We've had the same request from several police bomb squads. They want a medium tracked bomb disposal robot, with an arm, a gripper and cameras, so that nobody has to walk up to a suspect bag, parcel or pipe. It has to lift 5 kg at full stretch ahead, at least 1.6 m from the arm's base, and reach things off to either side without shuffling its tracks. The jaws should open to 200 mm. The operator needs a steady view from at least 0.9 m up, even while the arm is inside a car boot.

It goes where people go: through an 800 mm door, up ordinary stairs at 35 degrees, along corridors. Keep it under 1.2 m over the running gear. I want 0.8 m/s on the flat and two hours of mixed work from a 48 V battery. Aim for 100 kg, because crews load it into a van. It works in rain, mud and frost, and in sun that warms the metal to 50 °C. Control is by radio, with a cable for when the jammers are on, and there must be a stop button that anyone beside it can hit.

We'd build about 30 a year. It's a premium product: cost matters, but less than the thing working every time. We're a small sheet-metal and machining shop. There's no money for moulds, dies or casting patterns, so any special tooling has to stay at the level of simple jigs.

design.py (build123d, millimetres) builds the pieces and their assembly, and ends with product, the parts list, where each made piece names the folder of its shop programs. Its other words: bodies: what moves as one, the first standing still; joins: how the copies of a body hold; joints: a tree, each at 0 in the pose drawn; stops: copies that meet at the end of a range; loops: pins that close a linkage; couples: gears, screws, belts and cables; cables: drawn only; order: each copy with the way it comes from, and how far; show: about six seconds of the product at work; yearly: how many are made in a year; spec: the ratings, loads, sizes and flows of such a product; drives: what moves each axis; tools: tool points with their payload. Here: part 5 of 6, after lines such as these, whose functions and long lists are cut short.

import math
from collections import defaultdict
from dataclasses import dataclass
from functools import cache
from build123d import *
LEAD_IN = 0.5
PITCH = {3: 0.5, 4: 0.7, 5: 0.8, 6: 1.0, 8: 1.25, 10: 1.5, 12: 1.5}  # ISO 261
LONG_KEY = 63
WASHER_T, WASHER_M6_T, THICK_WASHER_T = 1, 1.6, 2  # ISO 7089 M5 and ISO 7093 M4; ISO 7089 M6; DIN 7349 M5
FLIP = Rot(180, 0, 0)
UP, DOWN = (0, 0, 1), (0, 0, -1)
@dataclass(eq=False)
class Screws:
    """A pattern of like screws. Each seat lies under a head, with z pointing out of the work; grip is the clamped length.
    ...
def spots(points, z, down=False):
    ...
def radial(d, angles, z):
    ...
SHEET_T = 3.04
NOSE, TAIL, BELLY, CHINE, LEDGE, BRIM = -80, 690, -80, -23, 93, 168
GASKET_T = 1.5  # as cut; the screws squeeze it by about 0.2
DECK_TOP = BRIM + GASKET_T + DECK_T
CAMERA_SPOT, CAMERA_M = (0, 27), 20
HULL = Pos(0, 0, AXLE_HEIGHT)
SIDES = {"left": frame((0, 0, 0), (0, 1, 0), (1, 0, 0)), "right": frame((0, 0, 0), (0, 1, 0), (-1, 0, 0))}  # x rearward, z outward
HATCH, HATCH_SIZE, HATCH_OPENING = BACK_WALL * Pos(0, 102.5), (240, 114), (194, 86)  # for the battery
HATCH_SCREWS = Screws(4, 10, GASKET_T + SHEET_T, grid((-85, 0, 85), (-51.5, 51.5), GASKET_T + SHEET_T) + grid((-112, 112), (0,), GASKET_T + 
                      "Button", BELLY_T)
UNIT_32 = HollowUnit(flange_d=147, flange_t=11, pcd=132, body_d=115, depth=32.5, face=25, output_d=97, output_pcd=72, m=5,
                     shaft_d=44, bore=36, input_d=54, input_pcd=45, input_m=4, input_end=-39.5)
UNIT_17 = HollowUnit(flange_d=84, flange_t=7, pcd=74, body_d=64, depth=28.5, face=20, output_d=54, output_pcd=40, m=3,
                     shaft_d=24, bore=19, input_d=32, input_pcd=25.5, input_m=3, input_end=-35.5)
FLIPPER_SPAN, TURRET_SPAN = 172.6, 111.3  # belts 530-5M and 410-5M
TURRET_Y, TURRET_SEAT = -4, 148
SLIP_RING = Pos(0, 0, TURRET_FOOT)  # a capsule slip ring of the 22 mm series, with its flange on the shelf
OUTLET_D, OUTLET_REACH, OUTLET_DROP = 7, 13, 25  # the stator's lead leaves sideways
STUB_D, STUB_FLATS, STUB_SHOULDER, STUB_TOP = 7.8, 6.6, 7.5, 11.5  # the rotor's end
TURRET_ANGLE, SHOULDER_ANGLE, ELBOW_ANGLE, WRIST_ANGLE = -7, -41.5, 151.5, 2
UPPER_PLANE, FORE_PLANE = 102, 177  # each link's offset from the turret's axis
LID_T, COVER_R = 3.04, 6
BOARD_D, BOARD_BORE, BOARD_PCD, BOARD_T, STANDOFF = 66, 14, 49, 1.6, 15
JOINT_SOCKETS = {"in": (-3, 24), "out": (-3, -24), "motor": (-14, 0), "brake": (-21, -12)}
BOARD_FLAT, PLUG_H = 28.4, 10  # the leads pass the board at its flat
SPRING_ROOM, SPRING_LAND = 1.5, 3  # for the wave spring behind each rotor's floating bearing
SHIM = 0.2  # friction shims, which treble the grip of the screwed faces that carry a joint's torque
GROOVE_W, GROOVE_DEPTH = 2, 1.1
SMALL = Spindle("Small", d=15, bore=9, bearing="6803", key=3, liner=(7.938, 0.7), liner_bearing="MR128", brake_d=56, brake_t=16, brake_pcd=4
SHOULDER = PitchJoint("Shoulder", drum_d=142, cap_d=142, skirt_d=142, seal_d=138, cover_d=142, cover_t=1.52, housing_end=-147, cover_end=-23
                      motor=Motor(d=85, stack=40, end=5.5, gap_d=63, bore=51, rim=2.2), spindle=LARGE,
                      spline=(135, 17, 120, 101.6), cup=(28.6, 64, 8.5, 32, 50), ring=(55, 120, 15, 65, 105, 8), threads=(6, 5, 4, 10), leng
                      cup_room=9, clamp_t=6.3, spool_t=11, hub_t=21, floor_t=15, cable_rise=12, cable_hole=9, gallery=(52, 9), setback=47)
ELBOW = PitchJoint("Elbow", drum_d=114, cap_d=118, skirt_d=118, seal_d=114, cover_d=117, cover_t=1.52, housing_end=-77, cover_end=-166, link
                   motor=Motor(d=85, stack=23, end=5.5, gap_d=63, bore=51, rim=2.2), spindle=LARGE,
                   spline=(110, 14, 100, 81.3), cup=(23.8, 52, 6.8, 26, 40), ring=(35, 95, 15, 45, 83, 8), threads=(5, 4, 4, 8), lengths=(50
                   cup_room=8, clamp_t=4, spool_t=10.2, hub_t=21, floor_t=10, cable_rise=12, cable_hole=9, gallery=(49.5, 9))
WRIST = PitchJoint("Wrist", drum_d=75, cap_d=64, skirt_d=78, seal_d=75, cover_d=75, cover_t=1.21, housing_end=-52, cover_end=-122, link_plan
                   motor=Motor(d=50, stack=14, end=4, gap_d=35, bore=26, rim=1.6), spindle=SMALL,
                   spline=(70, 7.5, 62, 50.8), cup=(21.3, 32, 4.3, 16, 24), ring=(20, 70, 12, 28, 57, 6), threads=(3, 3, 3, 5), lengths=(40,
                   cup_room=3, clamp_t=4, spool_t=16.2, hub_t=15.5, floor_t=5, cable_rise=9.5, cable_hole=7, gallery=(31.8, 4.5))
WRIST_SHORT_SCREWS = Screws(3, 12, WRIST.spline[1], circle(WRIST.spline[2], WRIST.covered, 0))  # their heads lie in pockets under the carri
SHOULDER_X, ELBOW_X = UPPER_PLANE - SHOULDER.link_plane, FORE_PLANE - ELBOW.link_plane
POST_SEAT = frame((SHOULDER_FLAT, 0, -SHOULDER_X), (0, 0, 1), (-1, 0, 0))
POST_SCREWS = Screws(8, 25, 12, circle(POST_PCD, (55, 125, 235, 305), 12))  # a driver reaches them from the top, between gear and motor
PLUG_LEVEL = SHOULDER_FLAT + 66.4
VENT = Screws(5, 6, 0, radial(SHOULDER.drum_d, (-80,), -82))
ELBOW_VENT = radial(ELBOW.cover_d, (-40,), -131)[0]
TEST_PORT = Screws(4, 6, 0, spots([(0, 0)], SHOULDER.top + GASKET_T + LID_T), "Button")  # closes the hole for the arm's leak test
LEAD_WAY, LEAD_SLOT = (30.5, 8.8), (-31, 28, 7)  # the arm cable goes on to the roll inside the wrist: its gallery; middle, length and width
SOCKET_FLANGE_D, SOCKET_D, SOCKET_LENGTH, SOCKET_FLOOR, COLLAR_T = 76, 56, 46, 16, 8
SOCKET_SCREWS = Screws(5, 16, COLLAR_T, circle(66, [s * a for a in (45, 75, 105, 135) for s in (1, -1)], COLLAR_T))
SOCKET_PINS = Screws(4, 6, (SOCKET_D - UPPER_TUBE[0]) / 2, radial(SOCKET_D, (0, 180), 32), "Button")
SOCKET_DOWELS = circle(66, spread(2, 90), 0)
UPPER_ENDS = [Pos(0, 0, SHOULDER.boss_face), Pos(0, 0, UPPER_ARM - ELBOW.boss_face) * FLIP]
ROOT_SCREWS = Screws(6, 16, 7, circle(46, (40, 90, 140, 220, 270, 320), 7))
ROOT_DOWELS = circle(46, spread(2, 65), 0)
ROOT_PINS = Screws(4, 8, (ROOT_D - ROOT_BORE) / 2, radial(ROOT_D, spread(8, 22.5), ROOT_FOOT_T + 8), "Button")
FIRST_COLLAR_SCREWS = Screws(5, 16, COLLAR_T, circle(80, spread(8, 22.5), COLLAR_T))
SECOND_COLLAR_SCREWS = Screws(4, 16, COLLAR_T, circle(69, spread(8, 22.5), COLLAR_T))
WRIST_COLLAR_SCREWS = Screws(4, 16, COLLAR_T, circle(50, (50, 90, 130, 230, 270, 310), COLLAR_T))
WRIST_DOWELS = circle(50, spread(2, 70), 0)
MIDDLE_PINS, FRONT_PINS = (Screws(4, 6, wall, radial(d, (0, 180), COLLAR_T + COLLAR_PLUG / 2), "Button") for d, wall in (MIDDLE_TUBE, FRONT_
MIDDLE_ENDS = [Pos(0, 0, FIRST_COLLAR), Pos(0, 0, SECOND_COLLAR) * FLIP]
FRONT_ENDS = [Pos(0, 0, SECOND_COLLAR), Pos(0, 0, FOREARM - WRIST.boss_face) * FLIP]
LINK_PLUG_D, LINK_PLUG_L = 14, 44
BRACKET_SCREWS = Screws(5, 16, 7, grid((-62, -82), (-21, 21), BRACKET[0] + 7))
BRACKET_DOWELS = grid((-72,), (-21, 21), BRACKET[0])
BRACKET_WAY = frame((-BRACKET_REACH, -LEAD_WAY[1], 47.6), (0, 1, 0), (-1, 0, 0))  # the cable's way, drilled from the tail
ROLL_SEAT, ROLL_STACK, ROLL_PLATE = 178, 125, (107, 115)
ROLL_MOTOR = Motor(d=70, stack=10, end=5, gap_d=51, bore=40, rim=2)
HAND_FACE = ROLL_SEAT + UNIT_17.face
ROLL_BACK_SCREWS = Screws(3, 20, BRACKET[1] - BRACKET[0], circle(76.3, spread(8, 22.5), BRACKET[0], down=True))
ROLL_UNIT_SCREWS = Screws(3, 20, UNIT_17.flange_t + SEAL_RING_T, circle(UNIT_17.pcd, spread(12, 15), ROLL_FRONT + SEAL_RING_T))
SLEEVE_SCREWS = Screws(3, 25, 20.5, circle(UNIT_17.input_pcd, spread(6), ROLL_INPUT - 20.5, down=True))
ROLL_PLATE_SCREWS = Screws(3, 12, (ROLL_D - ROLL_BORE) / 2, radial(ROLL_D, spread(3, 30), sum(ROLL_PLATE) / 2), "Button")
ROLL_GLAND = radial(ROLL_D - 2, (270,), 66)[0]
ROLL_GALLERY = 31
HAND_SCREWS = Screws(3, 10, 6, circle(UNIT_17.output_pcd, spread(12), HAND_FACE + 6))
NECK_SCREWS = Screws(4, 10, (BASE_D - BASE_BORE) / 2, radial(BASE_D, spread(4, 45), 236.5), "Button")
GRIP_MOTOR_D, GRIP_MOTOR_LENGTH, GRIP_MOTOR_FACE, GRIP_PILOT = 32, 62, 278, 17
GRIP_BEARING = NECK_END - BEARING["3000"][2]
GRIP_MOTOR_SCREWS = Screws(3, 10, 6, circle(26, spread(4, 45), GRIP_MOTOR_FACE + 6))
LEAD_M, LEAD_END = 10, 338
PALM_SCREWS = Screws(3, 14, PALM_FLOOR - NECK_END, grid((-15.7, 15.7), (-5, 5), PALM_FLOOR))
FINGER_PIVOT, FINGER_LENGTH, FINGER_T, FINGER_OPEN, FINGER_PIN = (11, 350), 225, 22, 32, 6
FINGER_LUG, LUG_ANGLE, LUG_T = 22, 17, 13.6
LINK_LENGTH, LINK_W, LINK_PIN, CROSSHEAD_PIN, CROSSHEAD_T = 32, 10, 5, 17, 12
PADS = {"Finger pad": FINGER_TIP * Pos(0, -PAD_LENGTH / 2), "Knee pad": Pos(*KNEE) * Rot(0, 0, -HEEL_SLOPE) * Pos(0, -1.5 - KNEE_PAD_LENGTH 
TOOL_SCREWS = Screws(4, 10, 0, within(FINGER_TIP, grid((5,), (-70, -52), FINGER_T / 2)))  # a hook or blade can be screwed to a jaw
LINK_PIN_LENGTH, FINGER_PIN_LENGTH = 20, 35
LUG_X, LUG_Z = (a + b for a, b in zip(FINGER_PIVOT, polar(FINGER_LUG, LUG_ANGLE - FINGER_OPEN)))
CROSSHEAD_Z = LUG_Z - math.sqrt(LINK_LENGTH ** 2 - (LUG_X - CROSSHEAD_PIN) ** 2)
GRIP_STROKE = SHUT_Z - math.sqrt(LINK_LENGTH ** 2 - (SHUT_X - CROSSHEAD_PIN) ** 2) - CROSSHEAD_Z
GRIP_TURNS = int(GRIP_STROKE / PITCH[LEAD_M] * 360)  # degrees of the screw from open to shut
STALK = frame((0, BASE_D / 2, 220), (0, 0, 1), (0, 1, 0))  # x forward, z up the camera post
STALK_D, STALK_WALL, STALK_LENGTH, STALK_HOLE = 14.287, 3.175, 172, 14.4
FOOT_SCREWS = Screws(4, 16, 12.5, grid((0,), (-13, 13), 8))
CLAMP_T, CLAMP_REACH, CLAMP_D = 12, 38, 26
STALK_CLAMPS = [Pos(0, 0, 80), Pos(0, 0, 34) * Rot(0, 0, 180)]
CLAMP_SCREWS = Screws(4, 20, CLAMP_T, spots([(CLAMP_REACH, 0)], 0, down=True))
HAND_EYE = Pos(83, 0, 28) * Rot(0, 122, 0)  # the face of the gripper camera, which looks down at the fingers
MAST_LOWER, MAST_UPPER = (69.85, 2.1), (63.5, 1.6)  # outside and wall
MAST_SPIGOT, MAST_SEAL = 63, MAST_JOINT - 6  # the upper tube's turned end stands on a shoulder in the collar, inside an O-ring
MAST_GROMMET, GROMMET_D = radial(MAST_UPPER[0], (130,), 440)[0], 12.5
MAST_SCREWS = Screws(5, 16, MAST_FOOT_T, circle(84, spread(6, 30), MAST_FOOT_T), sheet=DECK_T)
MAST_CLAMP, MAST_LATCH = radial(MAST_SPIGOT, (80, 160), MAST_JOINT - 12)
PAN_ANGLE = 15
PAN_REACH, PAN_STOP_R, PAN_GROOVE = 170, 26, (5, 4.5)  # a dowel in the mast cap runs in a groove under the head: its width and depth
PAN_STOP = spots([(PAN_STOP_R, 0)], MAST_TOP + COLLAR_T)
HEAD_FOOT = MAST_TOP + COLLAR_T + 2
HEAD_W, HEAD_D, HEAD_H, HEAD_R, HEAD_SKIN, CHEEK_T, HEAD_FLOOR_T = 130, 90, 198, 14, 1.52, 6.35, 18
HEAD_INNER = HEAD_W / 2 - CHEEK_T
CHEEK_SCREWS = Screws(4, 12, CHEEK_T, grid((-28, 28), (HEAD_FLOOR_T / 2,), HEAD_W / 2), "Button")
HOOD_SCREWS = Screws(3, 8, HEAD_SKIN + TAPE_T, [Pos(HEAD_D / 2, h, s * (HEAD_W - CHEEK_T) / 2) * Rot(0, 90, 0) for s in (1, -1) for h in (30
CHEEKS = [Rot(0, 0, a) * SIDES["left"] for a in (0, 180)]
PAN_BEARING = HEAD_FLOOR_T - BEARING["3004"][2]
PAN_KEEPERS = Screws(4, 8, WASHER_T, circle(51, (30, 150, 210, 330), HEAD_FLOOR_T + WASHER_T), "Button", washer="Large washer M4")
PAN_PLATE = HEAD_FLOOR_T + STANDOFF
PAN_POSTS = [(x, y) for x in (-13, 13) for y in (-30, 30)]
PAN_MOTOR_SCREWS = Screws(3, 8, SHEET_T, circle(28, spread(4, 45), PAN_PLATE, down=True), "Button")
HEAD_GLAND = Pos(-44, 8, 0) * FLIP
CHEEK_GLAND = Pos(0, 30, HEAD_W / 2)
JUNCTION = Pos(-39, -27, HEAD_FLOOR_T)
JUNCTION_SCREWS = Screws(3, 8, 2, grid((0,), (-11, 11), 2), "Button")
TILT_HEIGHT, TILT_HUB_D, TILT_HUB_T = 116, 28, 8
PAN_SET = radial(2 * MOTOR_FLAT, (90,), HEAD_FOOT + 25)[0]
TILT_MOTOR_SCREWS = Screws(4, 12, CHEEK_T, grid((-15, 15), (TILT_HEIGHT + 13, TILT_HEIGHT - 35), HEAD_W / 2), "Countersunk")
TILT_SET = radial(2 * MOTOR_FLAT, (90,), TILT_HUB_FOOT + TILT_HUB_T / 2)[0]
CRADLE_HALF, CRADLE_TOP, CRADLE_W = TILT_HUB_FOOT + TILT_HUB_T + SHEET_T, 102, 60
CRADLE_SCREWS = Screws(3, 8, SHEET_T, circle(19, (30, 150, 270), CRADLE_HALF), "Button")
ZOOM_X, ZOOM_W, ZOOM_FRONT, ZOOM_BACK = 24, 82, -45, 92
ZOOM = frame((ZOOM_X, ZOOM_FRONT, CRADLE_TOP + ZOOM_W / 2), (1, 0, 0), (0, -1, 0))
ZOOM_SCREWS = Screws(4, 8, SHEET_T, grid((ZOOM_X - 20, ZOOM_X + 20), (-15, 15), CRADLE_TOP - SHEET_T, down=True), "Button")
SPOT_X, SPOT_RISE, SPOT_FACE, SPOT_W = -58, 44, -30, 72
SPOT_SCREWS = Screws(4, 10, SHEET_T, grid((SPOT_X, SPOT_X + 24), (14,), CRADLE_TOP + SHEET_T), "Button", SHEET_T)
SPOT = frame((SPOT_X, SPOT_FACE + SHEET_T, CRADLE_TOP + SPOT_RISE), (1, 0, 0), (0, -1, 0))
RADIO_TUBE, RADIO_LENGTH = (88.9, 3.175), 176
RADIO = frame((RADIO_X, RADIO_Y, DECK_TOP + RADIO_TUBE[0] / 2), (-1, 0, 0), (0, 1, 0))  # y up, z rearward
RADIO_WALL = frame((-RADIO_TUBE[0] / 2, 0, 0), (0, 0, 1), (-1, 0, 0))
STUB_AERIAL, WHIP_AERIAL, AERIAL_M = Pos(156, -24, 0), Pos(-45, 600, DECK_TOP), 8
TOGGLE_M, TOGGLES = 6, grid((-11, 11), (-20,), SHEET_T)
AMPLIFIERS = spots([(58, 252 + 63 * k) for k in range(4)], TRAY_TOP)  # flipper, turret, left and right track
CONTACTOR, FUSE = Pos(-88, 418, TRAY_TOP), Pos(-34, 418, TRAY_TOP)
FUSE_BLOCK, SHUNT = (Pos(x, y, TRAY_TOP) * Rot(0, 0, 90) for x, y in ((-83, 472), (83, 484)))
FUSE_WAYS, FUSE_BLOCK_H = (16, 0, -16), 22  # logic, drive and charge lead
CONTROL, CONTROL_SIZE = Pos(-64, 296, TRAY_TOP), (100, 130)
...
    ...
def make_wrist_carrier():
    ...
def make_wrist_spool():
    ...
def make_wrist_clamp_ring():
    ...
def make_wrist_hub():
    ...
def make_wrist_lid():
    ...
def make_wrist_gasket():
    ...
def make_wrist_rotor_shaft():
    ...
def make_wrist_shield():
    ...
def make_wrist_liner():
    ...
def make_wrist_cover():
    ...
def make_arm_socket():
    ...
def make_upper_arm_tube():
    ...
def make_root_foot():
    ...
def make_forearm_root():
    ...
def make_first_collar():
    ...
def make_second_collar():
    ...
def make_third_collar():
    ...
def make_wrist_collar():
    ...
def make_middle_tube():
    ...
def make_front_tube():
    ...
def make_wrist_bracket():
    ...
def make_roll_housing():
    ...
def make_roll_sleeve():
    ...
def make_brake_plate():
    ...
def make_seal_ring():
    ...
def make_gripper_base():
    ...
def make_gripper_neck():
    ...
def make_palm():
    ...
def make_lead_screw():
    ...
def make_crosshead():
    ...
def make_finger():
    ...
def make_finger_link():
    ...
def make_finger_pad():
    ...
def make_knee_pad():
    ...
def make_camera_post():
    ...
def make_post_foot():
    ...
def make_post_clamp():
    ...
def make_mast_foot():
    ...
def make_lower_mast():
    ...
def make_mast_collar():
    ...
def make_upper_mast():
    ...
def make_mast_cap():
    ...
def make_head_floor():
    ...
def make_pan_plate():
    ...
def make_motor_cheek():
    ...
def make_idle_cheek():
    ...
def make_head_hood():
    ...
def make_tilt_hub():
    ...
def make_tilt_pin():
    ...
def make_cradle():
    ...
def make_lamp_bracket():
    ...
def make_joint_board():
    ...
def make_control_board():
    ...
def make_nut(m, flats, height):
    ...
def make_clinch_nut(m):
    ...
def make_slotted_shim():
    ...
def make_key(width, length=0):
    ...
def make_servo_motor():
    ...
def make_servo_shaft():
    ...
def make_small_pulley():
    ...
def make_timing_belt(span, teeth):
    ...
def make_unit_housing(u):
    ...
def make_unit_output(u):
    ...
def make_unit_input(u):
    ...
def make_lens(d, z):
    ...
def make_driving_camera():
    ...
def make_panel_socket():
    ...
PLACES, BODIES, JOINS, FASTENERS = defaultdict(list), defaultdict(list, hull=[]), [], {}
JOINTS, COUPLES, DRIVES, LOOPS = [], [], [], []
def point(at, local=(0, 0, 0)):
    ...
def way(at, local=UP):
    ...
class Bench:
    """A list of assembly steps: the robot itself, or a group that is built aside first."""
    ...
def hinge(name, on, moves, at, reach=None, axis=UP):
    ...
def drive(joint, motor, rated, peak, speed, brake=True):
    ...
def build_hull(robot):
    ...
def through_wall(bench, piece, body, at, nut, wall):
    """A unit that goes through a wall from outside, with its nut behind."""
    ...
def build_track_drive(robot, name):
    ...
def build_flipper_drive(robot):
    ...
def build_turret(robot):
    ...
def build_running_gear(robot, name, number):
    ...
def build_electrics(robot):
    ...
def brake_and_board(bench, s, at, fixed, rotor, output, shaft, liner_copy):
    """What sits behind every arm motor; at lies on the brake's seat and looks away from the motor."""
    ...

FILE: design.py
def build_pitch_joint(bench, j, fixed, output, reach, torques):
    """Fills a drum's housing, which is already on the bench."""
    at, out, name, s = HOUSING_FRAME[j], HUB_FRAME[j], j.name, j.spindle
    joint, rotor = name.lower(), f"{name.lower()} rotor"
    shaft = rotor, f"{name} rotor shaft-1"
    bench.bearing(s.bearing, at * Pos(0, 0, j.front_bearing), shaft, (fixed, f"{name} housing-1"))
    bench.put(f"{s.name} keeper", fixed, at * Pos(0, 0, j.web))
    bench.screw(s.keeper_screws, fixed, at * Pos(0, 0, j.web))
    bench.put(f"{name} rotor shaft", rotor, at, DOWN)
    motor = bench.unit(at * Pos(0, 0, j.stack_foot), (f"{name} stator", fixed), (f"{name} rotor", rotor), side=DOWN)
    JOINS.extend([[motor[0], f"{name} housing-1", "glue"], [motor[1], shaft[1], "glue"]])
    end = Bench(f"{joint} end shield")
    end_shield = end.put(f"{name} shield", fixed, at)
    if j is WRIST:
        end.put("Lead sleeve", fixed, at * Pos(j.gallery[0], 0, j.housing_end), on=end_shield, by="glue", travel=20)
        end.put("Cable sleeve", fixed, at * Pos(*LEAD_WAY, j.housing_end), on=end_shield, by="glue", travel=20)
    end.put(f"{s.name} wave spring", fixed, at * Pos(0, 0, j.rear_bearing - SPRING_ROOM), travel=20)
    end.bearing(s.bearing, at * Pos(0, 0, j.rear_bearing), shaft, (fixed, None))
    end.put(f"{name} O-ring", fixed, at * Pos(0, 0, j.cover_seal + GROOVE_W / 2), DOWN)
    bench.take(end, at, DOWN)
    bench.screw(j.shield_screws, fixed, at)

    bench.put(f"{s.name} spacer", rotor, at * Pos(0, 0, j.web))
    bench.key(s.d, s.key, shaft_keys(j)[0], rotor, at)
    generator = bench.put(f"{name} wave generator", rotor, at, on=shaft[1], by="glue")
    bench.put(f"{name} circular spline", fixed, at)
    if j is WRIST:
        bench.screw(WRIST_SHORT_SCREWS, fixed, at)
    cup = Bench(f"{joint} cup")
    spool_copy = cup.put(f"{name} spool", output, out)
    cup.put(f"{name} cup shim", output, out * Pos(0, 0, j.cup[0]), DOWN)
    flexspline = cup.put(f"{name} flexspline", output, out, DOWN)
    cup.put(f"{name} clamp ring", output, out, DOWN)
    cup.screw(j.cup_screws, output, out)
    liner_copy = cup.put(f"{name} liner", output, out, DOWN, on=spool_copy, by="glue")
    bench.take(cup, at)
    bench.put(f"{name} carrier", fixed, at)
    bench.screw(j.spline_screws, fixed, at)
    bench.put(f"{name} ring shim", output, out * Pos(0, 0, j.seat - SHIM))
    bench.unit(at, (f"{name} roller bearing outer ring", fixed), (f"{name} roller bearing inner ring", output, out))
    bench.screw(j.ring_screws, fixed, at)
    bench.put(f"{name} ring shim", output, out * Pos(0, 0, j.face))
    bench.put(f"{name} hub O-ring", fixed, at * Pos(0, 0, j.hub_seal + GROOVE_W / 2))
    bench.put(f"{name} hub", output, out)
    bench.screw(j.hub_screws, output, out)
    bench.put(f"{name} gasket", output, out)
    bench.put(f"{name} lid", output, out)
    bench.screw(j.lid_screws, output, out)

    brake_and_board(bench, s, at * Pos(0, 0, j.brake_face) * FLIP, fixed, rotor, output, shaft[1], liner_copy)
    if j is ELBOW:
        can = Bench("elbow cover with vent")
        can.put("Elbow cover", fixed, at * Pos(0, 0, j.cover_end))
        through_wall(can, "Vent plug", fixed, at * ELBOW_VENT, "Nut M5", j.cover_t + 0.14)  # the nut bears with two edges on the curved wall
        bench.take(can, at, DOWN)
    else:
        bench.put(f"{name} cover", fixed, at * Pos(0, 0, j.cover_end), DOWN)
    bench.screw(j.cover_screws, fixed, at)
    hinge(joint, *((output, fixed) if j is WRIST else (fixed, output)), at * Pos(0, 0, j.seat + j.ring[2] / 2), reach)
    hinge(rotor, fixed, rotor, at * Pos(0, 0, j.front_bearing))
    COUPLES.append({"follows": rotor, "drive": joint, "ratio": 160 if j is WRIST else -160, "between": [generator, flexspline], "unit": True})
    drive(joint, motor, *torques)


def tube_link(name, body, at, ends, fittings, pins):
    """The bond carries the load; the screws hold the fittings in line while it cures, and stay as shear pins."""
    link = Bench(name.lower())
    pipe = link.put(name, body, at)
    for end, fitting in zip(ends, fittings):
        link.put(fitting, body, at * end, DOWN, on=pipe, by="glue")
        link.screw(pins, body, at * end, bright=pins is FRONT_PINS)
    return link


def build_arm(robot):
    at, shoulder = HOUSING_FRAME[SHOULDER], Bench("shoulder")
    housing = shoulder.put("Shoulder housing", "turret", at)
    shoulder.put("Vent plug", "turret", at * VENT.seats[0], travel=20)
    build_pitch_joint(shoulder, SHOULDER, "turret", "upper arm", (-45, 135), (382, 841, 6))  # 3.9 N m x 160 x 0.65, held to the gear's rating
    shoulder.screw(TEST_PORT, "upper arm", HUB_FRAME[SHOULDER], bright=True)
    shoulder.dowels(SOCKET_DOWELS, "upper arm", UPPER_FRAME * UPPER_ENDS[0], "Shoulder hub-1")
    robot.put("Link connector", "turret", LINK_PLUGS["turret"])
    robot.take(shoulder, TURRET_FRAME)
    robot.screw(POST_SCREWS, "turret", at * POST_SEAT, then=[(0, 0, SHOULDER.drum_d)])
    for seat in POST_SCREWS.seats:
        robot.put("Blanking plug", "turret", at * POST_SEAT * seat * Pos(0, 0, PLUG_LEVEL - POST_SCREWS.grip), on=housing, travel=20)

    robot.take(tube_link("Upper arm tube", "upper arm", UPPER_FRAME, UPPER_ENDS, ["Arm socket"] * 2, SOCKET_PINS), UPPER_FRAME)
    robot.screw(SOCKET_SCREWS, "upper arm", UPPER_FRAME * UPPER_ENDS[0], bright=True)
    robot.put("Link connector", "upper arm", LINK_PLUGS["upper arm"])
    elbow = Bench("elbow")
    elbow.put("Elbow housing", "upper arm", HOUSING_FRAME[ELBOW])
    build_pitch_joint(elbow, ELBOW, "upper arm", "forearm", (-190, 10), (178, 484, 9))  # 2.4 N m x 160 x 0.65, held to the gear's rating
    elbow.dowels(SOCKET_DOWELS, "upper arm", UPPER_FRAME * UPPER_ENDS[1], "Elbow housing-1")
    robot.take(elbow, UPPER_FRAME)
    robot.screw(SOCKET_SCREWS, "upper arm", UPPER_FRAME * UPPER_ENDS[1], bright=True)

    at = FORE_FRAME * Pos(0, 0, ELBOW.boss_face)
    robot.dowels(ROOT_DOWELS, "forearm", at, "Elbow hub-1")
    root = Bench("forearm root")
    pipe = root.put("Forearm root", "forearm", at)
    root.put("Root foot", "forearm", at, DOWN, on=pipe, by="glue")
    root.screw(ROOT_PINS, "forearm", at, bright=True)
    robot.take(root, at)
    robot.screw(ROOT_SCREWS, "forearm", at)
    robot.take(tube_link("Middle tube", "forearm", FORE_FRAME, MIDDLE_ENDS, ["First collar", "Second collar"], MIDDLE_PINS), FORE_FRAME)
    robot.screw(FIRST_COLLAR_SCREWS, "forearm", FORE_FRAME * MIDDLE_ENDS[0], bright=True)
    robot.take(tube_link("Front tube", "forearm", FORE_FRAME, FRONT_ENDS, ["Third collar", "Wrist collar"], FRONT_PINS), FORE_FRAME)
    robot.screw(SECOND_COLLAR_SCREWS, "forearm", FORE_FRAME * FRONT_ENDS[0], bright=True)
    wrist = Bench("wrist")
    wrist.put("Wrist housing", "wrist", HOUSING_FRAME[WRIST])
    build_pitch_joint(wrist, WRIST, "wrist", "forearm", (-90 - WRIST_ANGLE, 90 - WRIST_ANGLE), (43, 120, 18))  # 0.42 N m x 160 x 0.65
    # Over the bend of the arm cable, which is inspected there; medium thread lock holds the plug in the thin lid
    wrist.put("Lid plug", "forearm", HUB_FRAME[WRIST] * Pos(0, 0, WRIST.top + GASKET_T + LID_T), on="Wrist lid-1", by="glue", travel=20)
    wrist.dowels(WRIST_DOWELS, "forearm", FORE_FRAME * FRONT_ENDS[1], "Wrist hub-1")
    robot.put("Link connector", "forearm", LINK_PLUGS["forearm"])
    robot.take(wrist, FORE_FRAME)
    robot.screw(WRIST_COLLAR_SCREWS, "forearm", FORE_FRAME * FRONT_ENDS[1], bright=True)


def build_roll(robot):
    at, seat, roll = HAND_FRAME, HAND_FRAME * Pos(0, 0, ROLL_SEAT), Bench("roll")
    housing = roll.put("Roll housing", "wrist", at)
    _, output, shaft = roll.unit(seat, ("Reducer 17 housing", "wrist"), ("Reducer 17 output", "hand"), ("Reducer 17 input", "roll rotor"))
    sleeve = roll.put("Roll sleeve", "roll rotor", at, DOWN)
    roll.screw(SLEEVE_SCREWS, "roll rotor", at)
    motor = roll.unit(at * Pos(0, 0, ROLL_STACK), ("Roll stator", "wrist"), ("Roll rotor", "roll rotor"), side=DOWN)
    JOINS.extend([[motor[0], housing, "glue"], [motor[1], sleeve, "glue"]])
    plate = roll.put("Brake plate", "wrist", at, DOWN)
    roll.put("Lead sleeve", "wrist", at * Pos(ROLL_GALLERY, 0, ROLL_PLATE[1]), DOWN, on=plate, by="glue")
    roll.screw(ROLL_PLATE_SCREWS, "wrist", at, bright=True)
    base = roll.put("Gripper base", "hand", at)
    roll.screw(HAND_SCREWS, "hand", at)
    liner_copy = roll.put("Wrist liner", "hand", at * Pos(0, 0, HAND_FACE + 4 - WRIST.seat - 2), on=base, by="glue", travel=200)
    roll.put("Hand O-ring", "hand", at * Pos(0, 0, HAND_FACE + 2 + GROOVE_W / 2))
    roll.put("Seal ring", "wrist", at)
    roll.screw(ROLL_UNIT_SCREWS, "wrist", at, bright=True)
    brake_and_board(roll, SMALL, at * Pos(0, 0, ROLL_PLATE[0]) * FLIP, "wrist", "roll rotor", "hand", sleeve, liner_copy)
    gland = roll.put("Gland", "wrist", at * ROLL_GLAND, travel=20)  # the outlet for a tool's lead
    roll.put("Gland plug", "wrist", at * ROLL_GLAND, on=gland, travel=30)
    bracket = roll.put("Wrist bracket", "wrist", at, DOWN)
    roll.put("Way sleeve", "wrist", at * BRACKET_WAY, on=bracket, by="glue", travel=70)
    roll.put("Bracket plug", "wrist", at * BRACKET_WAY, on=bracket, by="glue", travel=20)
    roll.screw(ROLL_BACK_SCREWS, "wrist", at)
    robot.dowels(BRACKET_DOWELS, "wrist", at, "Wrist housing-1")
    robot.take(roll, at)
    robot.screw(BRACKET_SCREWS, "wrist", at)
    hinge("roll", "wrist", "hand", seat * Pos(0, 0, UNIT_17.flange_t), (-180, 180))
    hinge("roll rotor", "wrist", "roll rotor", seat)
    COUPLES.append({"follows": "roll rotor", "drive": "roll", "ratio": -100, "between": [shaft, output], "unit": True})
    drive("roll", motor, 24, 54, 60)  # 0.75 N m x 100 x 0.6, held to the gear's rating


def build_gripper(robot):
    at, gripper, linkage = HAND_FRAME, Bench("gripper"), Bench("finger linkage")
    neck = gripper.put("Gripper neck", "hand", at)
    motor = gripper.unit(at * Pos(0, 0, GRIP_MOTOR_FACE), ("Grip motor", "hand"), ("Grip motor shaft", "lead screw"), side=DOWN)
    gripper.screw(GRIP_MOTOR_SCREWS, "hand", at)
    gripper.bearing("3000", at * Pos(0, 0, GRIP_BEARING), ("lead screw", "Lead screw-1"), ("hand", neck))
    screw = gripper.put("Lead screw", "lead screw", at)
    gripper.put("Palm", "hand", at)
    gripper.screw(PALM_SCREWS, "hand", at)
    crosshead = linkage.put("Crosshead", "crosshead", at * Pos(0, 0, CROSSHEAD_Z) * FLAT)
    hinge("grip", "hand", "lead screw", at * Pos(0, 0, GRIP_BEARING), (0, GRIP_TURNS), DOWN)
    JOINTS.append({"name": "crosshead", "type": "slide", "on": "hand", "moves": "crosshead", "at": point(at, (0, 0, CROSSHEAD_Z)), "axis": way(at),
                   "range": [0, round(GRIP_STROKE, 2)]})
    COUPLES.append({"follows": "crosshead", "drive": "grip", "ratio": PITCH[LEAD_M] / 360, "between": [crosshead, screw]})
    drive("grip", motor, 2.5, 4, 360, brake=False)  # the screw locks itself
    slope = math.degrees(math.atan2(LUG_Z - CROSSHEAD_Z, LUG_X - CROSSHEAD_PIN))
    pivots = []
    for name, half in (("left", at * FLAT), ("right", at * Rot(0, 0, 180) * FLAT)):
        finger, link = f"{name} finger", f"{name} link"
        pivot, start = half * Pos(*FINGER_PIVOT), half * Pos(CROSSHEAD_PIN, CROSSHEAD_Z) * Rot(0, 0, slope)
        linkage.put("Finger", finger, pivot * Rot(0, 0, -FINGER_OPEN))
        if name == "right":
            linkage.screw(TOOL_SCREWS, finger, pivot * Rot(0, 0, -FINGER_OPEN))
        for pad, place in PADS.items():
            linkage.put(pad, finger, pivot * Rot(0, 0, -FINGER_OPEN) * place * Rot(0, -90, 0), on=BODIES[finger][0], by="glue", travel=20)
        plates = [linkage.put("Finger link", link, start * side * Pos(0, 0, LUG_T / 2 + 0.15)) for side in (Pos(), FLIP)]
        for x in (0, LINK_LENGTH):
            linkage.put("Link pin", link, start * Pos(x, 0, -LINK_PIN_LENGTH / 2), on=plates, travel=30)
        hinge(finger, "hand", finger, pivot, (0, FINGER_OPEN))
        hinge(link, "crosshead", link, start, (-5, 5))
        LOOPS.append({"between": [link, finger], "at": point(start, (LINK_LENGTH, 0, 0)), "axis": way(start)})
        pivots.append(pivot)
    gripper.take(linkage, at)
    for pivot in pivots:
        gripper.put("Finger pin", "hand", pivot * Pos(0, 0, -FINGER_PIN_LENGTH / 2), on="Palm-1", travel=40)
    robot.take(gripper, at)
    robot.screw(NECK_SCREWS, "hand", at)

    post = Bench("camera post")
    foot = post.put("Post foot", "hand", at)
    pipe = post.put("Camera post", "hand", at * STALK, on=foot, by="glue", travel=20)
    post.put("Cable bung", "hand", at * STALK * Pos(0, 0, STALK_LENGTH), on=pipe, travel=10)
    robot.put("Cable bung", "hand", at * STALK * Pos(0, 0, -LEAD_IN), on="Gripper base-1", travel=10)
    robot.take(post, at * STALK)
    robot.screw(FOOT_SCREWS, "hand", at * STALK)
    for place, parts in zip(STALK_CLAMPS[::-1], (["Microphone"], ["Hand camera", "Hand camera lens", "Hand camera light"])):
        place, group = at * STALK * place, Bench(parts[0].lower())
        group.put("Post clamp", "hand", place)
        group.unit(place, (parts[0], "hand"), *[(part, "hand", place * HAND_EYE * Pos(x, 0, 0)) for part, x in zip(parts[1:], (25, -25))])
        group.screw(CLAMP_SCREWS, "hand", place)
        robot.take(group, place)
        robot.put("Thumb screw", "hand", place * radial(STALK_D, (180,), CLAMP_T / 2)[0], travel=12)


def build_mast(robot):
    at, lower, upper, head = MAST_FRAME, Bench("lower mast"), Bench("upper mast"), Bench("head floor")
    pipe = lower.put("Lower mast", "hull", at)
    lower.put("Mast foot", "hull", at, DOWN, on=pipe, by="glue")
    lower.put("Mast collar", "hull", at, on=pipe, by="glue")
    lower.put("Mast O-ring", "hull", at * Pos(0, 0, MAST_SEAL + GROOVE_W / 2))
    robot.put("Mast plug", "hull", at, travel=30)
    robot.take(lower, at)
    robot.screw(MAST_SCREWS, "hull", at)
    robot.put("Link connector", "hull", LINK_PLUGS["mast"])
    pipe = upper.put("Upper mast", "hull", at)
    cap = upper.put("Mast cap", "hull", at, on=pipe, by="glue")
    upper.dowels(PAN_STOP, "hull", at, cap)
    upper.put("Grommet", "hull", at * MAST_GROMMET, on=pipe, by="snap", travel=20)
    robot.take(upper, at)
    robot.put("Index plunger", "hull", at * MAST_LATCH, travel=12)
    robot.put("Thumb screw", "hull", at * MAST_CLAMP, travel=12)

    at = HEAD_FRAME
    floor = head.put("Head floor", "head", at)
    head.bearing("3004", at * Pos(0, 0, PAN_BEARING), ("hull", cap), ("head", floor))
    head.screw(PAN_KEEPERS, "head", at)
    head.put("Gland", "head", at * HEAD_GLAND, travel=20)
    head.put("Junction block", "head", at * JUNCTION)
    head.screw(JUNCTION_SCREWS, "head", at * JUNCTION)
    robot.take(head, at)
    robot.put("Circlip 20", "hull", at * Pos(0, 0, HEAD_FLOOR_T), on=cap, by="snap")
    for seat in spots(PAN_POSTS, HEAD_FLOOR_T):
        robot.put("Standoff", "head", at * seat, travel=30)
    pan, face = Bench("pan drive"), Pos(0, 0, PAN_PLATE + SHEET_T)
    pan.put("Pan plate", "head", at)
    motor = pan.unit(at * face, ("Pan motor", "head"), ("Pan motor shaft", "hull", MAST_FRAME * Pos(0, 0, HEAD_FOOT) * face * Rot(0, 180, 0)))
    pan.screw(PAN_MOTOR_SCREWS, "head", at)
    robot.take(pan, at)
    robot.screw(Screws(3, 8, SHEET_T, spots(PAN_POSTS, 0), "Button"), "head", at * face)
    robot.put("Set screw M4x8", "hull", MAST_FRAME * PAN_SET * Pos(0, 0, 8), travel=10)
    hinge("pan", "hull", "head", at * Pos(0, 0, HEAD_FLOOR_T / 2), (-PAN_REACH - PAN_ANGLE, PAN_REACH - PAN_ANGLE))
    drive("pan", motor, 3, 6, 60, brake=False)

    for name, side in zip(("Motor cheek", "Idle cheek"), CHEEKS):
        group, pivot = Bench(name.lower()), at * side * Pos(0, TILT_HEIGHT, 0)
        plate = group.put(name, "head", at * side)
        group.put("Tilt bush", "head", pivot * Pos(0, 0, HEAD_INNER), on=plate)
        group.put("Hood tape", "head", at * side, (0, 1, 0), on=plate, by="glue", travel=220)
        if name == "Motor cheek":
            motor = group.unit(at * side, ("Tilt motor", "head"), ("Tilt motor shaft", "cradle", pivot * Pos(0, 0, HEAD_INNER)), side=DOWN)
            group.screw(TILT_MOTOR_SCREWS, "head", at * side)
        else:
            group.put("Tilt pin", "cradle", pivot, DOWN)
            group.put("Gland", "head", at * side * CHEEK_GLAND, travel=20)
        group.put("Tilt hub", "cradle", pivot)
        group.put("Set screw M4x8", "cradle", pivot * TILT_SET * Pos(0, 0, 8), travel=20)
        robot.take(group, at * side, travel=60)
        robot.screw(CHEEK_SCREWS, "head", at * side)
    hood = Bench("hood")
    half = hood.put("Head hood", "head", at * CHEEKS[0])
    hood.put("Head hood", "head", at * CHEEKS[1], (1, 0, 0), on=half, by="weld")  # TIG, and dressed flush
    robot.take(hood, at, travel=220)
    for side in CHEEKS:
        robot.screw(HOOD_SCREWS, "head", at * side)

    at, cradle, spot = CRADLE_FRAME, Bench("cradle"), Bench("spot lamp")
    cradle.nuts(SPOT_SCREWS, "cradle", at, cradle.put("Cradle", "cradle", at))
    spot.put("Lamp bracket", "cradle", at)
    through_wall(spot, "Lamp", "cradle", at * SPOT * Pos(0, 0, SHEET_T), "Lamp nut", SHEET_T)
    cradle.take(spot, at)
    cradle.screw(SPOT_SCREWS, "cradle", at)
    cradle.unit(at, ("Zoom camera", "cradle"), ("Zoom camera window", "cradle", at * ZOOM))
    cradle.screw(ZOOM_SCREWS, "cradle", at)
    robot.take(cradle, at)
    for side in CHEEKS:
        robot.screw(CRADLE_SCREWS, "cradle", at * side)
    hinge("tilt", "head", "cradle", at * CHEEKS[0] * Pos(0, 0, HEAD_INNER), (-45, 45))
    drive("tilt", motor, 3.5, 7, 60, brake=False)  # the worm locks itself


def build_robot():
    robot = Bench()
    build_hull(robot)
    build_flipper_drive(robot)
    build_turret(robot)
    for name in SIDES:
        build_track_drive(robot, name)
    for number, name in enumerate(SIDES, 1):
        build_running_gear(robot, name, number)
    build_electrics(robot)
    build_mast(robot)
    build_arm(robot)
    build_roll(robot)
    build_gripper(robot)
    robot.put("Battery", "hull", HULL * BATTERY, (0, 1, 0), travel=220)
    for piece in ("Hatch gasket", "Battery hatch"):
        robot.put(piece, "hull", HULL * HATCH)
    robot.screw(HATCH_SCREWS, "hull", HULL * HATCH)
    return robot.steps


ORDER = build_robot()


# ================================================================ cables
# Each joint is wired on the bench before its lid and cover go on; its tails meet the next ones in a link connector, which is then pushed into the tube
# Every lead has a keyed plug; the cables end where those plugs sit, and the slack at the link connectors is not drawn
CABLES = []


def via(body, at, *corners):
    return [(body, (at * Pos(*corner)).position) for corner in corners]


def cable(d, *runs, finish="black rubber"):
    """Lays a cable along straight runs, and rounds each corner to a radius of five diameters, or less where its two sides are short."""
    bodies, corners = zip(*[stop for run in runs for stop in run])
    sides = [b - a for a, b in zip(corners, corners[1:])]
    tangents = [0, *[math.tan(math.radians(a.get_angle(b)) / 2) for a, b in zip(sides, sides[1:])], 0]
    room = [side.length / max(a + b, 0.01) for side, a, b in zip(sides, tangents, tangents[1:])]
    backs = [0, *[t * min(0.99 * a, 0.99 * b, 5 * d) for t, a, b in zip(tangents[1:], room, room[1:])], 0]
    stops = []
    for k, side in enumerate(sides):
        heading = side.normalized()
        for body, place in ((bodies[k], corners[k] + heading * backs[k]), (bodies[k + 1], corners[k + 1] - heading * backs[k + 1])):
            if not stops or (place - Vector(stops[-1][1])).length > 1:
                stops.append([body, [round(v, 2) for v in place], [round(v, 4) for v in heading]])
    CABLES.append({"d": d, "finish": finish, "through": stops})


def to_control(socket, z):
    """The last two corners of a cable that comes down into a socket of the control board."""
    x, y, top = point(CONTROL, (*CONTROL_SOCKETS[socket], STANDOFF + BOARD_T + PLUG_H))
    return (x, y, z), (x, y, top)


def to_terminal(unit, local, z):
    x, y, top = point(unit, local)
    return (x, y, z), (x, y, top)


def wire_hull():
    def lay(d, *corners, finish="black rubber"):
        cable(d, via("hull", HULL, *corners), finish=finish)

    plus, minus, bus, motor = ((x, 0, 34) for x in (-34, -22, -6, 28))
    fuse_in, fuse_out, contactor_in, contactor_out = (0, 15, 32), (0, -15, 32), (0, -15, 56), (0, 15, 56)
    lay(6, (-34, DOCK_FRONT, 125), *to_terminal(FUSE, fuse_in, 125), finish="red rubber")
    # Every lead to the deck has a service loop, so the deck can be stood beside the hull
    lay(6, (-62, 437.6, 152), (-52, 380, 158), (-56, 240, 158), (-8, 240, 158), (-14, 350, 158), *to_terminal(FUSE, fuse_out, 158), finish="red rubber")
    lay(6, (-72.1, 436.4, 143), (-72, 380, 146), (-68, 240, 146), (-116, 240, 146), (-112, 350, 146), *to_terminal(CONTACTOR, contactor_in, 146), finish="red rubber")
    lay(6, *to_terminal(CONTACTOR, contactor_out, 164)[::-1], (-50, 414, 164), *to_terminal(AMPLIFIERS[3], plus, 164), finish="red rubber")
    lay(6, (36, DOCK_FRONT, 130), *to_terminal(AMPLIFIERS[3], minus, 130))
    for near, far in zip(AMPLIFIERS, AMPLIFIERS[1:]):
        for d, terminal, finish in ((5, plus, "red rubber"), (5, minus, "black rubber"), (3, bus, "grey rubber")):
            lay(d, *to_terminal(near * Pos(0, 3), terminal, 118)[::-1], *to_terminal(far * Pos(0, -3), terminal, 118), finish=finish)
    for (unit, stud, z), y in zip(((CONTACTOR, contactor_in, 138), (CONTACTOR, contactor_out, 132), (FUSE, fuse_out, 112)), FUSE_WAYS):
        lay(5, *to_terminal(unit, stud, z)[::-1], *to_terminal(FUSE_BLOCK, (7, y, FUSE_BLOCK_H), z), finish="red rubber")
        lay(3, *to_terminal(FUSE_BLOCK, (-7, y, FUSE_BLOCK_H), 124)[::-1], *to_control("supply", 124), finish="red rubber")
    for terminal, y, finish in ((plus, 15, "red rubber"), (minus, -15, "black rubber")):
        lay(5, *to_terminal(AMPLIFIERS[3] * Pos(0, 3), terminal, 118)[::-1], *to_terminal(SHUNT, (0, y, 36), 118), finish=finish)
    lay(3, *to_terminal(AMPLIFIERS[2], minus, 128)[::-1], *to_control("supply", 128))
    lay(3, *to_terminal(AMPLIFIERS[0] * Pos(0, -3), bus, 126)[::-1], *to_control("bus", 126), finish="grey rubber")
    lay(3, (-76, 392, 102), *to_control("coil", 102))

    lay(7, (-30, 185, 30), (-30, 185, 134), *to_terminal(AMPLIFIERS[0], motor, 134), finish="orange rubber")
    lay(7, (8, 137.3, 55), (8, 175, 55), (8, 175, 146), *to_terminal(AMPLIFIERS[1], motor, 146), finish="orange rubber")
    lay(7, (108, 315, 0), (108, 190, 0), (108, 190, 136), *to_terminal(AMPLIFIERS[2], motor, 136), finish="orange rubber")
    lay(7, (-108, 315, 0), (-108, 190, 0), (-108, 190, 156), *to_terminal(AMPLIFIERS[3], motor, 156), finish="orange rubber")

    lay(3, (94, -64, 38), (94, 160, 38), (94, 208, 112), *to_control("left lamp", 112))
    lay(3, (-94, -64, 38), (-94, 160, 38), (-94, 208, 106), *to_control("right lamp", 106))
    lay(3, (0, -57, 59), (0, -44, 59), (-80, -44, 59), (-80, 170, 59), (-82, 208, 106), *to_control("front camera", 106))
    lay(3, (0, 664, 18), (0, 209, 18), (0, 209, 104), *to_control("tail camera", 104))
    lay(4, (-70, 672, 18), (-70, 657, 18), (-12, 657, 18), (-12, 209, 18), (-12, 209, 118), *to_control("tether", 118))
    lay(4, (88, 541, 200), (88, 524, 200), (88, 524, 153), (104, 470, 163), (104, 230, 163), (50, 230, 163), *to_control("radio", 163))
    lay(2.5, (82, 650, 229.2), (82, 650, 245), (82, 516, 245), (82, 516, 156), (8, 490, 152), (8, 222, 152), (-104, 222, 152), *to_control("stop", 152))
    lay(2.5, (-45, 600, 160.3), (-45, 600, 150), (76, 527, 150), (76, 527, 190), (76, 541, 190))
    stud = point(RADIO * RADIO_WALL * STUB_AERIAL, (0, 0, -10))
    lay(2.5, stud, (102, *stud[1:]), (102, 642, stud[2]), (102, 625, (stud[2] + 200) / 2))
    for x, y, z in (point(RADIO * FLIP * seat, (0, 0, -14)) for seat in TOGGLES):
        lay(2, (x, y, z), (x, 555, z), (x, 555, DECK_TOP + RADIO_TUBE[1] + 48))


def board_top(j):
    return HOUSING_FRAME[j] * Pos(0, 0, j.liner_end) * FLIP


def over_board(socket, rise, wide):
    """The hairpin from a liner's end to a socket of the joint board."""
    x, y = JOINT_SOCKETS[socket]
    far = math.copysign(wide, y)
    return [(0, 0, rise), (x, far, rise), *([(x, far, PLUG_H + 6)] if far != y else []), (x, y + 0.25 * (far - y), PLUG_H)]


def motor_leads(body, top, d, stator, gallery):
    cable(d, stator, via(body, top, (gallery, 0, 21), (6, -9, 21), (*JOINT_SOCKETS["motor"], 21), (*JOINT_SOCKETS["motor"], PLUG_H)), finish="orange rubber")
    cable(2, via(body, top, (*JOINT_SOCKETS["brake"], -BOARD_T - STANDOFF), (*JOINT_SOCKETS["brake"], -BOARD_T - 6)), finish="grey rubber")

def wire_arm():
    def past_stator(j, body, z):
        x, y = JOINT_SOCKETS["in"]
        return (via(body, HOUSING_FRAME[j], (j.gallery[0], -1.7, z)) + via(body, board_top(j), (j.gallery[0], 1.7, 32), (x, y, 32), (x, y, PLUG_H)))

    def through_hub(j, body, straight=2):
        return via(body, HUB_FRAME[j], (0, 0, j.cable_level + 1), (j.boss_face + straight, 0, j.cable_level - 1.5), (j.boss_face + 60, 0, j.link_plane))

    def into(body):
        return via(body, LINK_PLUGS[body], (0, 0, 0))

    def out_of(body):
        return via(body, LINK_PLUGS[body], (0, 0, LINK_PLUG_L))

    level = LEDGE - OUTLET_DROP
    cable(5, via("hull", HULL, *to_control("arm", 124)[::-1], (-58, 215, 124), (-58, 170, level), (-58, TURRET_Y, level), (-OUTLET_REACH, TURRET_Y, level)))
    cable(5, via("turret", TURRET_FRAME * SLIP_RING, (0, 0, STUB_TOP)), into("turret"))
    cable(5, out_of("turret"), past_stator(SHOULDER, "turret", -SHOULDER_X))
    cable(5, via("turret", board_top(SHOULDER), *over_board("out", 40, 34)[::-1]), through_hub(SHOULDER, "upper arm"), into("upper arm"))
    cable(5, out_of("upper arm"), past_stator(ELBOW, "upper arm", UPPER_PLANE - ELBOW_X))
    cable(4, via("upper arm", board_top(ELBOW), *over_board("out", 26, 24)[::-1]), through_hub(ELBOW, "forearm", COLLAR_T), into("forearm"))
    cable(4, out_of("forearm"), through_hub(WRIST, "forearm")[::-1], via("wrist", board_top(WRIST), *over_board("in", 25, 24)))
    roll_top = HAND_FRAME * Pos(0, 0, ROLL_PLATE[0] - SMALL.brake_t - STANDOFF - BOARD_T) * FLIP
    (x, y), height, rise = LEAD_WAY, BRACKET_WAY.position.Z, 25
    cable(4, via("wrist", board_top(WRIST), (*JOINT_SOCKETS["out"], PLUG_H), (*JOINT_SOCKETS["out"], rise - 2), (x, -y, rise - 2)),
          via("wrist", HAND_FRAME, (-80, -y, x), (-64, -y, height), (-24, -y, height)), via("wrist", roll_top, (*JOINT_SOCKETS["in"], rise), (*JOINT_SOCKETS["in"], PLUG_H)))
    cable(2.8, via("wrist", roll_top * Pos(1.2, 0), *over_board("out", 24, 24)[::-1]), via("hand", HAND_FRAME, (1.2, 0, GRIP_MOTOR_FACE - GRIP_MOTOR_LENGTH)))
    eye = HAND_FRAME * STALK * STALK_CLAMPS[0] * HAND_EYE
    cable(2, via("wrist", roll_top * Pos(-1.6, 0), *over_board("out", 24, 24)[::-1]), via("hand", HAND_FRAME, (-1.6, 0, 209), (0, 13.5, 211), (0, 20.5, 220)),
          via("hand", HAND_FRAME * STALK, (0, 0, STALK_LENGTH + 12), (24, 0, STALK_LENGTH + 12)), via("hand", eye, (-20, 0, -30), (-20, 0, -16)))
    cable(2, via("hand", HAND_FRAME * STALK, (-CLAMP_REACH, 0, 66), (-CLAMP_REACH, 0, 100), (0, 14, 112)), via("hand", eye, (0, 8, -30), (0, 8, -16)))
    for j, body, d, aside in ((SHOULDER, "turret", 3, 2.7), (ELBOW, "upper arm", 3, 2.7), (WRIST, "wrist", 2, 0)):
        z = j.stack_foot - j.motor.end - 2.5
        stator = via(body, HOUSING_FRAME[j], (j.motor.d / 2 - j.motor.rim - 1, aside, z + 1), (j.gallery[0], aside, z - 1))
        motor_leads(body, board_top(j) * Pos(0, -aside), d, stator, j.gallery[0])
    motor_leads("wrist", roll_top, 2, via("wrist", HAND_FRAME, (ROLL_GALLERY, 0, ROLL_STACK - ROLL_MOTOR.end - 2.5)), ROLL_GALLERY)


def wire_mast():
    top = HEAD_FLOOR_T + 14
    cable(5, via("hull", HULL, *to_control("mast", 132)[::-1], (-26, 232, 132), (-85, 232, 132)), via("hull", MAST_FRAME, (0, 0, 132 - DECK_TOP), (0, 0, -18)))
    cable(5, via("hull", MAST_FRAME, (0, 0, 52)), via("hull", LINK_PLUGS["mast"], (0, 0, 0)))
    cable(5, via("hull", LINK_PLUGS["mast"], (0, 0, LINK_PLUG_L)), via("hull", MAST_FRAME * MAST_GROMMET, (0, 0, -MAST_UPPER[0] / 2), (0, 0, 22), (130, 0, 22)),
          via("head", HEAD_FRAME * HEAD_GLAND, (-14, 12, 200), (0, 0, 50)), via("head", HEAD_FRAME, (-44, 8, 56), (-44, -27, 56), (-44, -27, top)))
    cable(2.5, via("head", HEAD_FRAME, (-26, -27, top), (-26, -27, 160), (0, 0, 160), (0, 0, PAN_PLATE + SHEET_T + 108)))
    cable(2.5, via("head", HEAD_FRAME, (-52, -27, top), (-52, -27, 68), (42, -32, 68), (42, -15.8, 68)))
    cable(4, via("head", HEAD_FRAME, (-33, -27, top), (-33, -27, 62), (-33, 0, 62), (-33, 0, 30), (-104, 0, 30), (-104, 20, 110)),
          via("cradle", CRADLE_FRAME, (-90, 60, 70), (-40, 116, CRADLE_TOP + 20), (ZOOM_X, 116, CRADLE_TOP + 20), (ZOOM_X, ZOOM_BACK, CRADLE_TOP + 20)))
    cable(3, via("cradle", CRADLE_FRAME * SPOT, (0, 0, SHEET_T - 19), (0, 0, -40), (ZOOM_X - ZOOM_W / 2 - SPOT_X, 0, -40)))


wire_hull()
wire_arm()
wire_mast()


def copies(name, piece):
    return [place * piece for place in PLACES[name]]


if __name__ == "__main__":
    assembly = Compound(children=[
        *copies("Belly", make_belly()),  # Belly
        *copies("Side plate", make_side_plate()),  # Side plate
        *copies("Right side plate", make_right_side_plate()),  # Right side plate
        *copies("Shelf", make_shelf()),  # Shelf
        *copies("Cross bar", make_cross_bar()),  # Cross bar
        *copies("Front axle", make_front_axle()),  # Front axle
        *copies("Bulkhead", make_bulkhead()),  # Bulkhead
        *copies("Large pulley", make_large_pulley()),  # Large pulley
        *copies("Drive flange", make_drive_flange()),  # Drive flange
        *copies("Flipper shaft", make_flipper_shaft()),  # Flipper shaft
        *copies("Turret housing", make_turret_housing()),  # Turret housing
        *copies("Turret post", make_turret_post()),  # Turret post
        *copies("Turret liner", make_turret_liner()),  # Turret liner
        *copies("Slip ring dog", make_slip_ring_dog()),  # Slip ring dog
        *copies("Turret cover", make_turret_cover()),  # Turret cover
        *copies("Drive housing", make_drive_housing()),  # Drive housing
        *copies("Drive shaft", make_drive_shaft()),  # Drive shaft
        *copies("Tension block", make_tension_block()),  # Tension block
        *copies("Rear hub", make_rear_hub()),  # Rear hub
        *copies("Front hub", make_front_hub()),  # Front hub
        *copies("Track rail", make_track_rail()),  # Track rail
        *copies("Rail web", make_rail_web()),  # Rail web
        *copies("Belt guide", make_belt_guide()),  # Belt guide
        *copies("Main wheel", make_main_wheel()),  # Main wheel
        *copies("Skirt", make_skirt()),  # Skirt
        *copies("Main belt", make_main_belt()),  # Main belt
        *copies("Flipper wheel", make_flipper_wheel()),  # Flipper wheel
        *copies("Flipper flange", make_flipper_flange()),  # Flipper flange
        *copies("Flipper beam", make_flipper_beam()),  # Flipper beam
        *copies("Flipper guard", make_flipper_guard()),  # Flipper guard
        *copies("Tip axle", make_tip_axle()),  # Tip axle
        *copies("Tip wheel", make_tip_wheel()),  # Tip wheel
        *copies("Flipper plate", make_flipper_plate()),  # Flipper plate
        *copies("Flipper hub", make_flipper_hub()),  # Flipper hub
        *copies("Flipper belt", make_flipper_belt()),  # Flipper belt
        *copies("Tray", make_tray()),  # Tray
        *copies("Control board", make_control_board()),  # Control board
        *copies("Battery strap", make_battery_strap()),  # Battery strap
        *copies("Front panel", make_front_panel()),  # Front panel
        *copies("Panel rib", make_panel_rib()),  # Panel rib
        *copies("Glacis", make_glacis()),  # Glacis
        *copies("Deck", make_deck()),  # Deck
        *copies("Radio box", make_radio_box()),  # Radio box
        *copies("Radio back", make_radio_back()),  # Radio back
        *copies("Tie bar", make_tie_bar()),  # Tie bar
        *copies("Radio front", make_radio_front()),  # Radio front
        *copies("Deck gasket", make_deck_gasket()),  # Deck gasket
        *copies("Lower mast", make_lower_mast()),  # Lower mast
        *copies("Mast foot", make_mast_foot()),  # Mast foot
        *copies("Mast collar", make_mast_collar()),  # Mast collar
        *copies("Upper mast", make_upper_mast()),  # Upper mast
        *copies("Mast cap", make_mast_cap()),  # Mast cap
        *copies("Head floor", make_head_floor()),  # Head floor
        *copies("Pan plate", make_pan_plate()),  # Pan plate
        *copies("Motor cheek", make_motor_cheek()),  # Motor cheek
        *copies("Tilt hub", make_tilt_hub()),  # Tilt hub
        *copies("Idle cheek", make_idle_cheek()),  # Idle cheek
        *copies("Tilt pin", make_tilt_pin()),  # Tilt pin
        *copies("Head hood", make_head_hood()),  # Head hood
        *copies("Cradle", make_cradle()),  # Cradle
        *copies("Lamp bracket", make_lamp_bracket()),  # Lamp bracket
        *copies("Shoulder housing", make_shoulder_housing()),  # Shoulder housing
        *copies("Shoulder rotor shaft", make_shoulder_rotor_shaft()),  # Shoulder rotor shaft
        *copies("Shoulder shield", make_shoulder_shield()),  # Shoulder shield
        *copies("Shoulder spool", make_shoulder_spool()),  # Shoulder spool
        *copies("Shoulder liner", make_shoulder_liner()),  # Shoulder liner
        *copies("Shoulder carrier", make_shoulder_carrier()),  # Shoulder carrier
        *copies("Shoulder hub", make_shoulder_hub()),  # Shoulder hub
        *copies("Shoulder lid", make_shoulder_lid()),  # Shoulder lid
        *copies("Shoulder gasket", make_shoulder_gasket()),  # Shoulder gasket
        *copies("Joint board", make_joint_board()),  # Joint board
        *copies("Shoulder cover", make_shoulder_cover()),  # Shoulder cover
        *copies("Upper arm tube", make_upper_arm_tube()),  # Upper arm tube
        *copies("Arm socket", make_arm_socket()),  # Arm socket
        *copies("Elbow housing", make_elbow_housing()),  # Elbow housing
        *copies("Elbow rotor shaft", make_elbow_rotor_shaft()),  # Elbow rotor shaft
        *copies("Elbow shield", make_elbow_shield()),  # Elbow shield
        *copies("Elbow spool", make_elbow_spool()),  # Elbow spool
        *copies("Elbow liner", make_elbow_liner()),  # Elbow liner
        *copies("Elbow carrier", make_elbow_carrier()),  # Elbow carrier
        *copies("Elbow hub", make_elbow_hub()),  # Elbow hub
        *copies("Elbow lid", make_elbow_lid()),  # Elbow lid
        *copies("Elbow gasket", make_elbow_gasket()),  # Elbow gasket
        *copies("Elbow cover", make_elbow_cover()),  # Elbow cover
        *copies("Forearm root", make_forearm_root()),  # Forearm root
        *copies("Root foot", make_root_foot()),  # Root foot
        *copies("Middle tube", make_middle_tube()),  # Middle tube
        *copies("First collar", make_first_collar()),  # First collar
        *copies("Second collar", make_second_collar()),  # Second collar
        *copies("Front tube", make_front_tube()),  # Front tube
        *copies("Third collar", make_third_collar()),  # Third collar
        *copies("Wrist collar", make_wrist_collar()),  # Wrist collar
        *copies("Wrist housing", make_wrist_housing()),  # Wrist housing
        *copies("Wrist rotor shaft", make_wrist_rotor_shaft()),  # Wrist rotor shaft
        *copies("Wrist shield", make_wrist_shield()),  # Wrist shield
        *copies("Wrist spool", make_wrist_spool()),  # Wrist spool
        *copies("Wrist liner", make_wrist_liner()),  # Wrist liner
        *copies("Wrist carrier", make_wrist_carrier()),  # Wrist carrier
        *copies("Wrist hub", make_wrist_hub()),  # Wrist hub
        *copies("Wrist lid", make_wrist_lid()),  # Wrist lid
        *copies("Wrist gasket", make_wrist_gasket()),  # Wrist gasket
        *copies("Wrist cover", make_wrist_cover()),  # Wrist cover
        *copies("Roll housing", make_roll_housing()),  # Roll housing
        *copies("Roll sleeve", make_roll_sleeve()),  # Roll sleeve
        *copies("Brake plate", make_brake_plate()),  # Brake plate
        *copies("Gripper base", make_gripper_base()),  # Gripper base
        *copies("Seal ring", make_seal_ring()),  # Seal ring
        *copies("Wrist bracket", make_wrist_bracket()),  # Wrist bracket
        *copies("Gripper neck", make_gripper_neck()),  # Gripper neck
        *copies("Lead screw", make_lead_screw()),  # Lead screw
        *copies("Palm", make_palm()),  # Palm
        *copies("Crosshead", make_crosshead()),  # Crosshead
        *copies("Finger", make_finger()),  # Finger
        *copies("Finger pad", make_finger_pad()),  # Finger pad
        *copies("Knee pad", make_knee_pad()),  # Knee pad
        *copies("Finger link", make_finger_link()),  # Finger link
        *copies("Post foot", make_post_foot()),  # Post foot
        *copies("Camera post", make_camera_post()),  # Camera post
        *copies("Post clamp", make_post_clamp()),  # Post clamp
        *copies("Hatch gasket", make_hatch_gasket()),  # Hatch gasket
        *copies("Battery hatch", make_battery_hatch()),  # Battery hatch
        *copies("Axle sleeve", make_axle_sleeve()),  # Axle sleeve
        *copies("Flange sleeve", make_flange_sleeve()),  # Flange sleeve
        *copies("Hub sleeve", make_hub_sleeve()),  # Hub sleeve
        *copies("Large keeper", make_large_keeper()),  # Large keeper
        *copies("Small keeper", make_small_keeper()),  # Small keeper
        *copies("Large spacer", make_large_spacer()),  # Large spacer
        *copies("Small spacer", make_small_spacer()),  # Small spacer
        *copies("Shoulder clamp ring", make_shoulder_clamp_ring()),  # Shoulder clamp ring
        *copies("Elbow clamp ring", make_elbow_clamp_ring()),  # Elbow clamp ring
        *copies("Wrist clamp ring", make_wrist_clamp_ring()),  # Wrist clamp ring
        *copies("Clinch nut M4", make_clinch_nut(4)),  # Clinch nut M4
        *copies("Clinch nut M8", make_clinch_nut(8)),  # Clinch nut M8
        *copies("Driving camera", make_driving_camera()),  # Driving camera
        *copies("Driving camera lens", make_lens(16, 3)),  # Driving camera lens
        *copies("Panel nut M20", make_nut(CAMERA_M, 23, 4)),  # Panel nut M20
        *copies("Tether socket", make_panel_socket()),  # Tether socket
        *copies("Reducer 32 housing", make_unit_housing(UNIT_32)),  # Reducer 32 housing
        *copies("Reducer 32 output", make_unit_output(UNIT_32)),  # Reducer 32 output
        *copies("Reducer 32 input", make_unit_input(UNIT_32)),  # Reducer 32 input
        *copies("Servo motor", make_servo_motor()),  # Servo motor
        *copies("Servo shaft", make_servo_shaft()),  # Servo shaft
        *copies("Large washer M5", ring(5.3, 15, THICK_WASHER_T)),  # Large washer M5
        *copies("Small pulley", make_small_pulley()),  # Small pulley
        *copies("Flipper timing belt", make_timing_belt(FLIPPER_SPAN, 106)),  # Flipper timing belt
        *copies("Key 8", make_key(8)),  # Key 8
        *copies("Long key 8", make_key(8, LONG_KEY)),  # Long key 8
        *copies("Slotted shim", make_slotted_shim()),  # Slotted shim
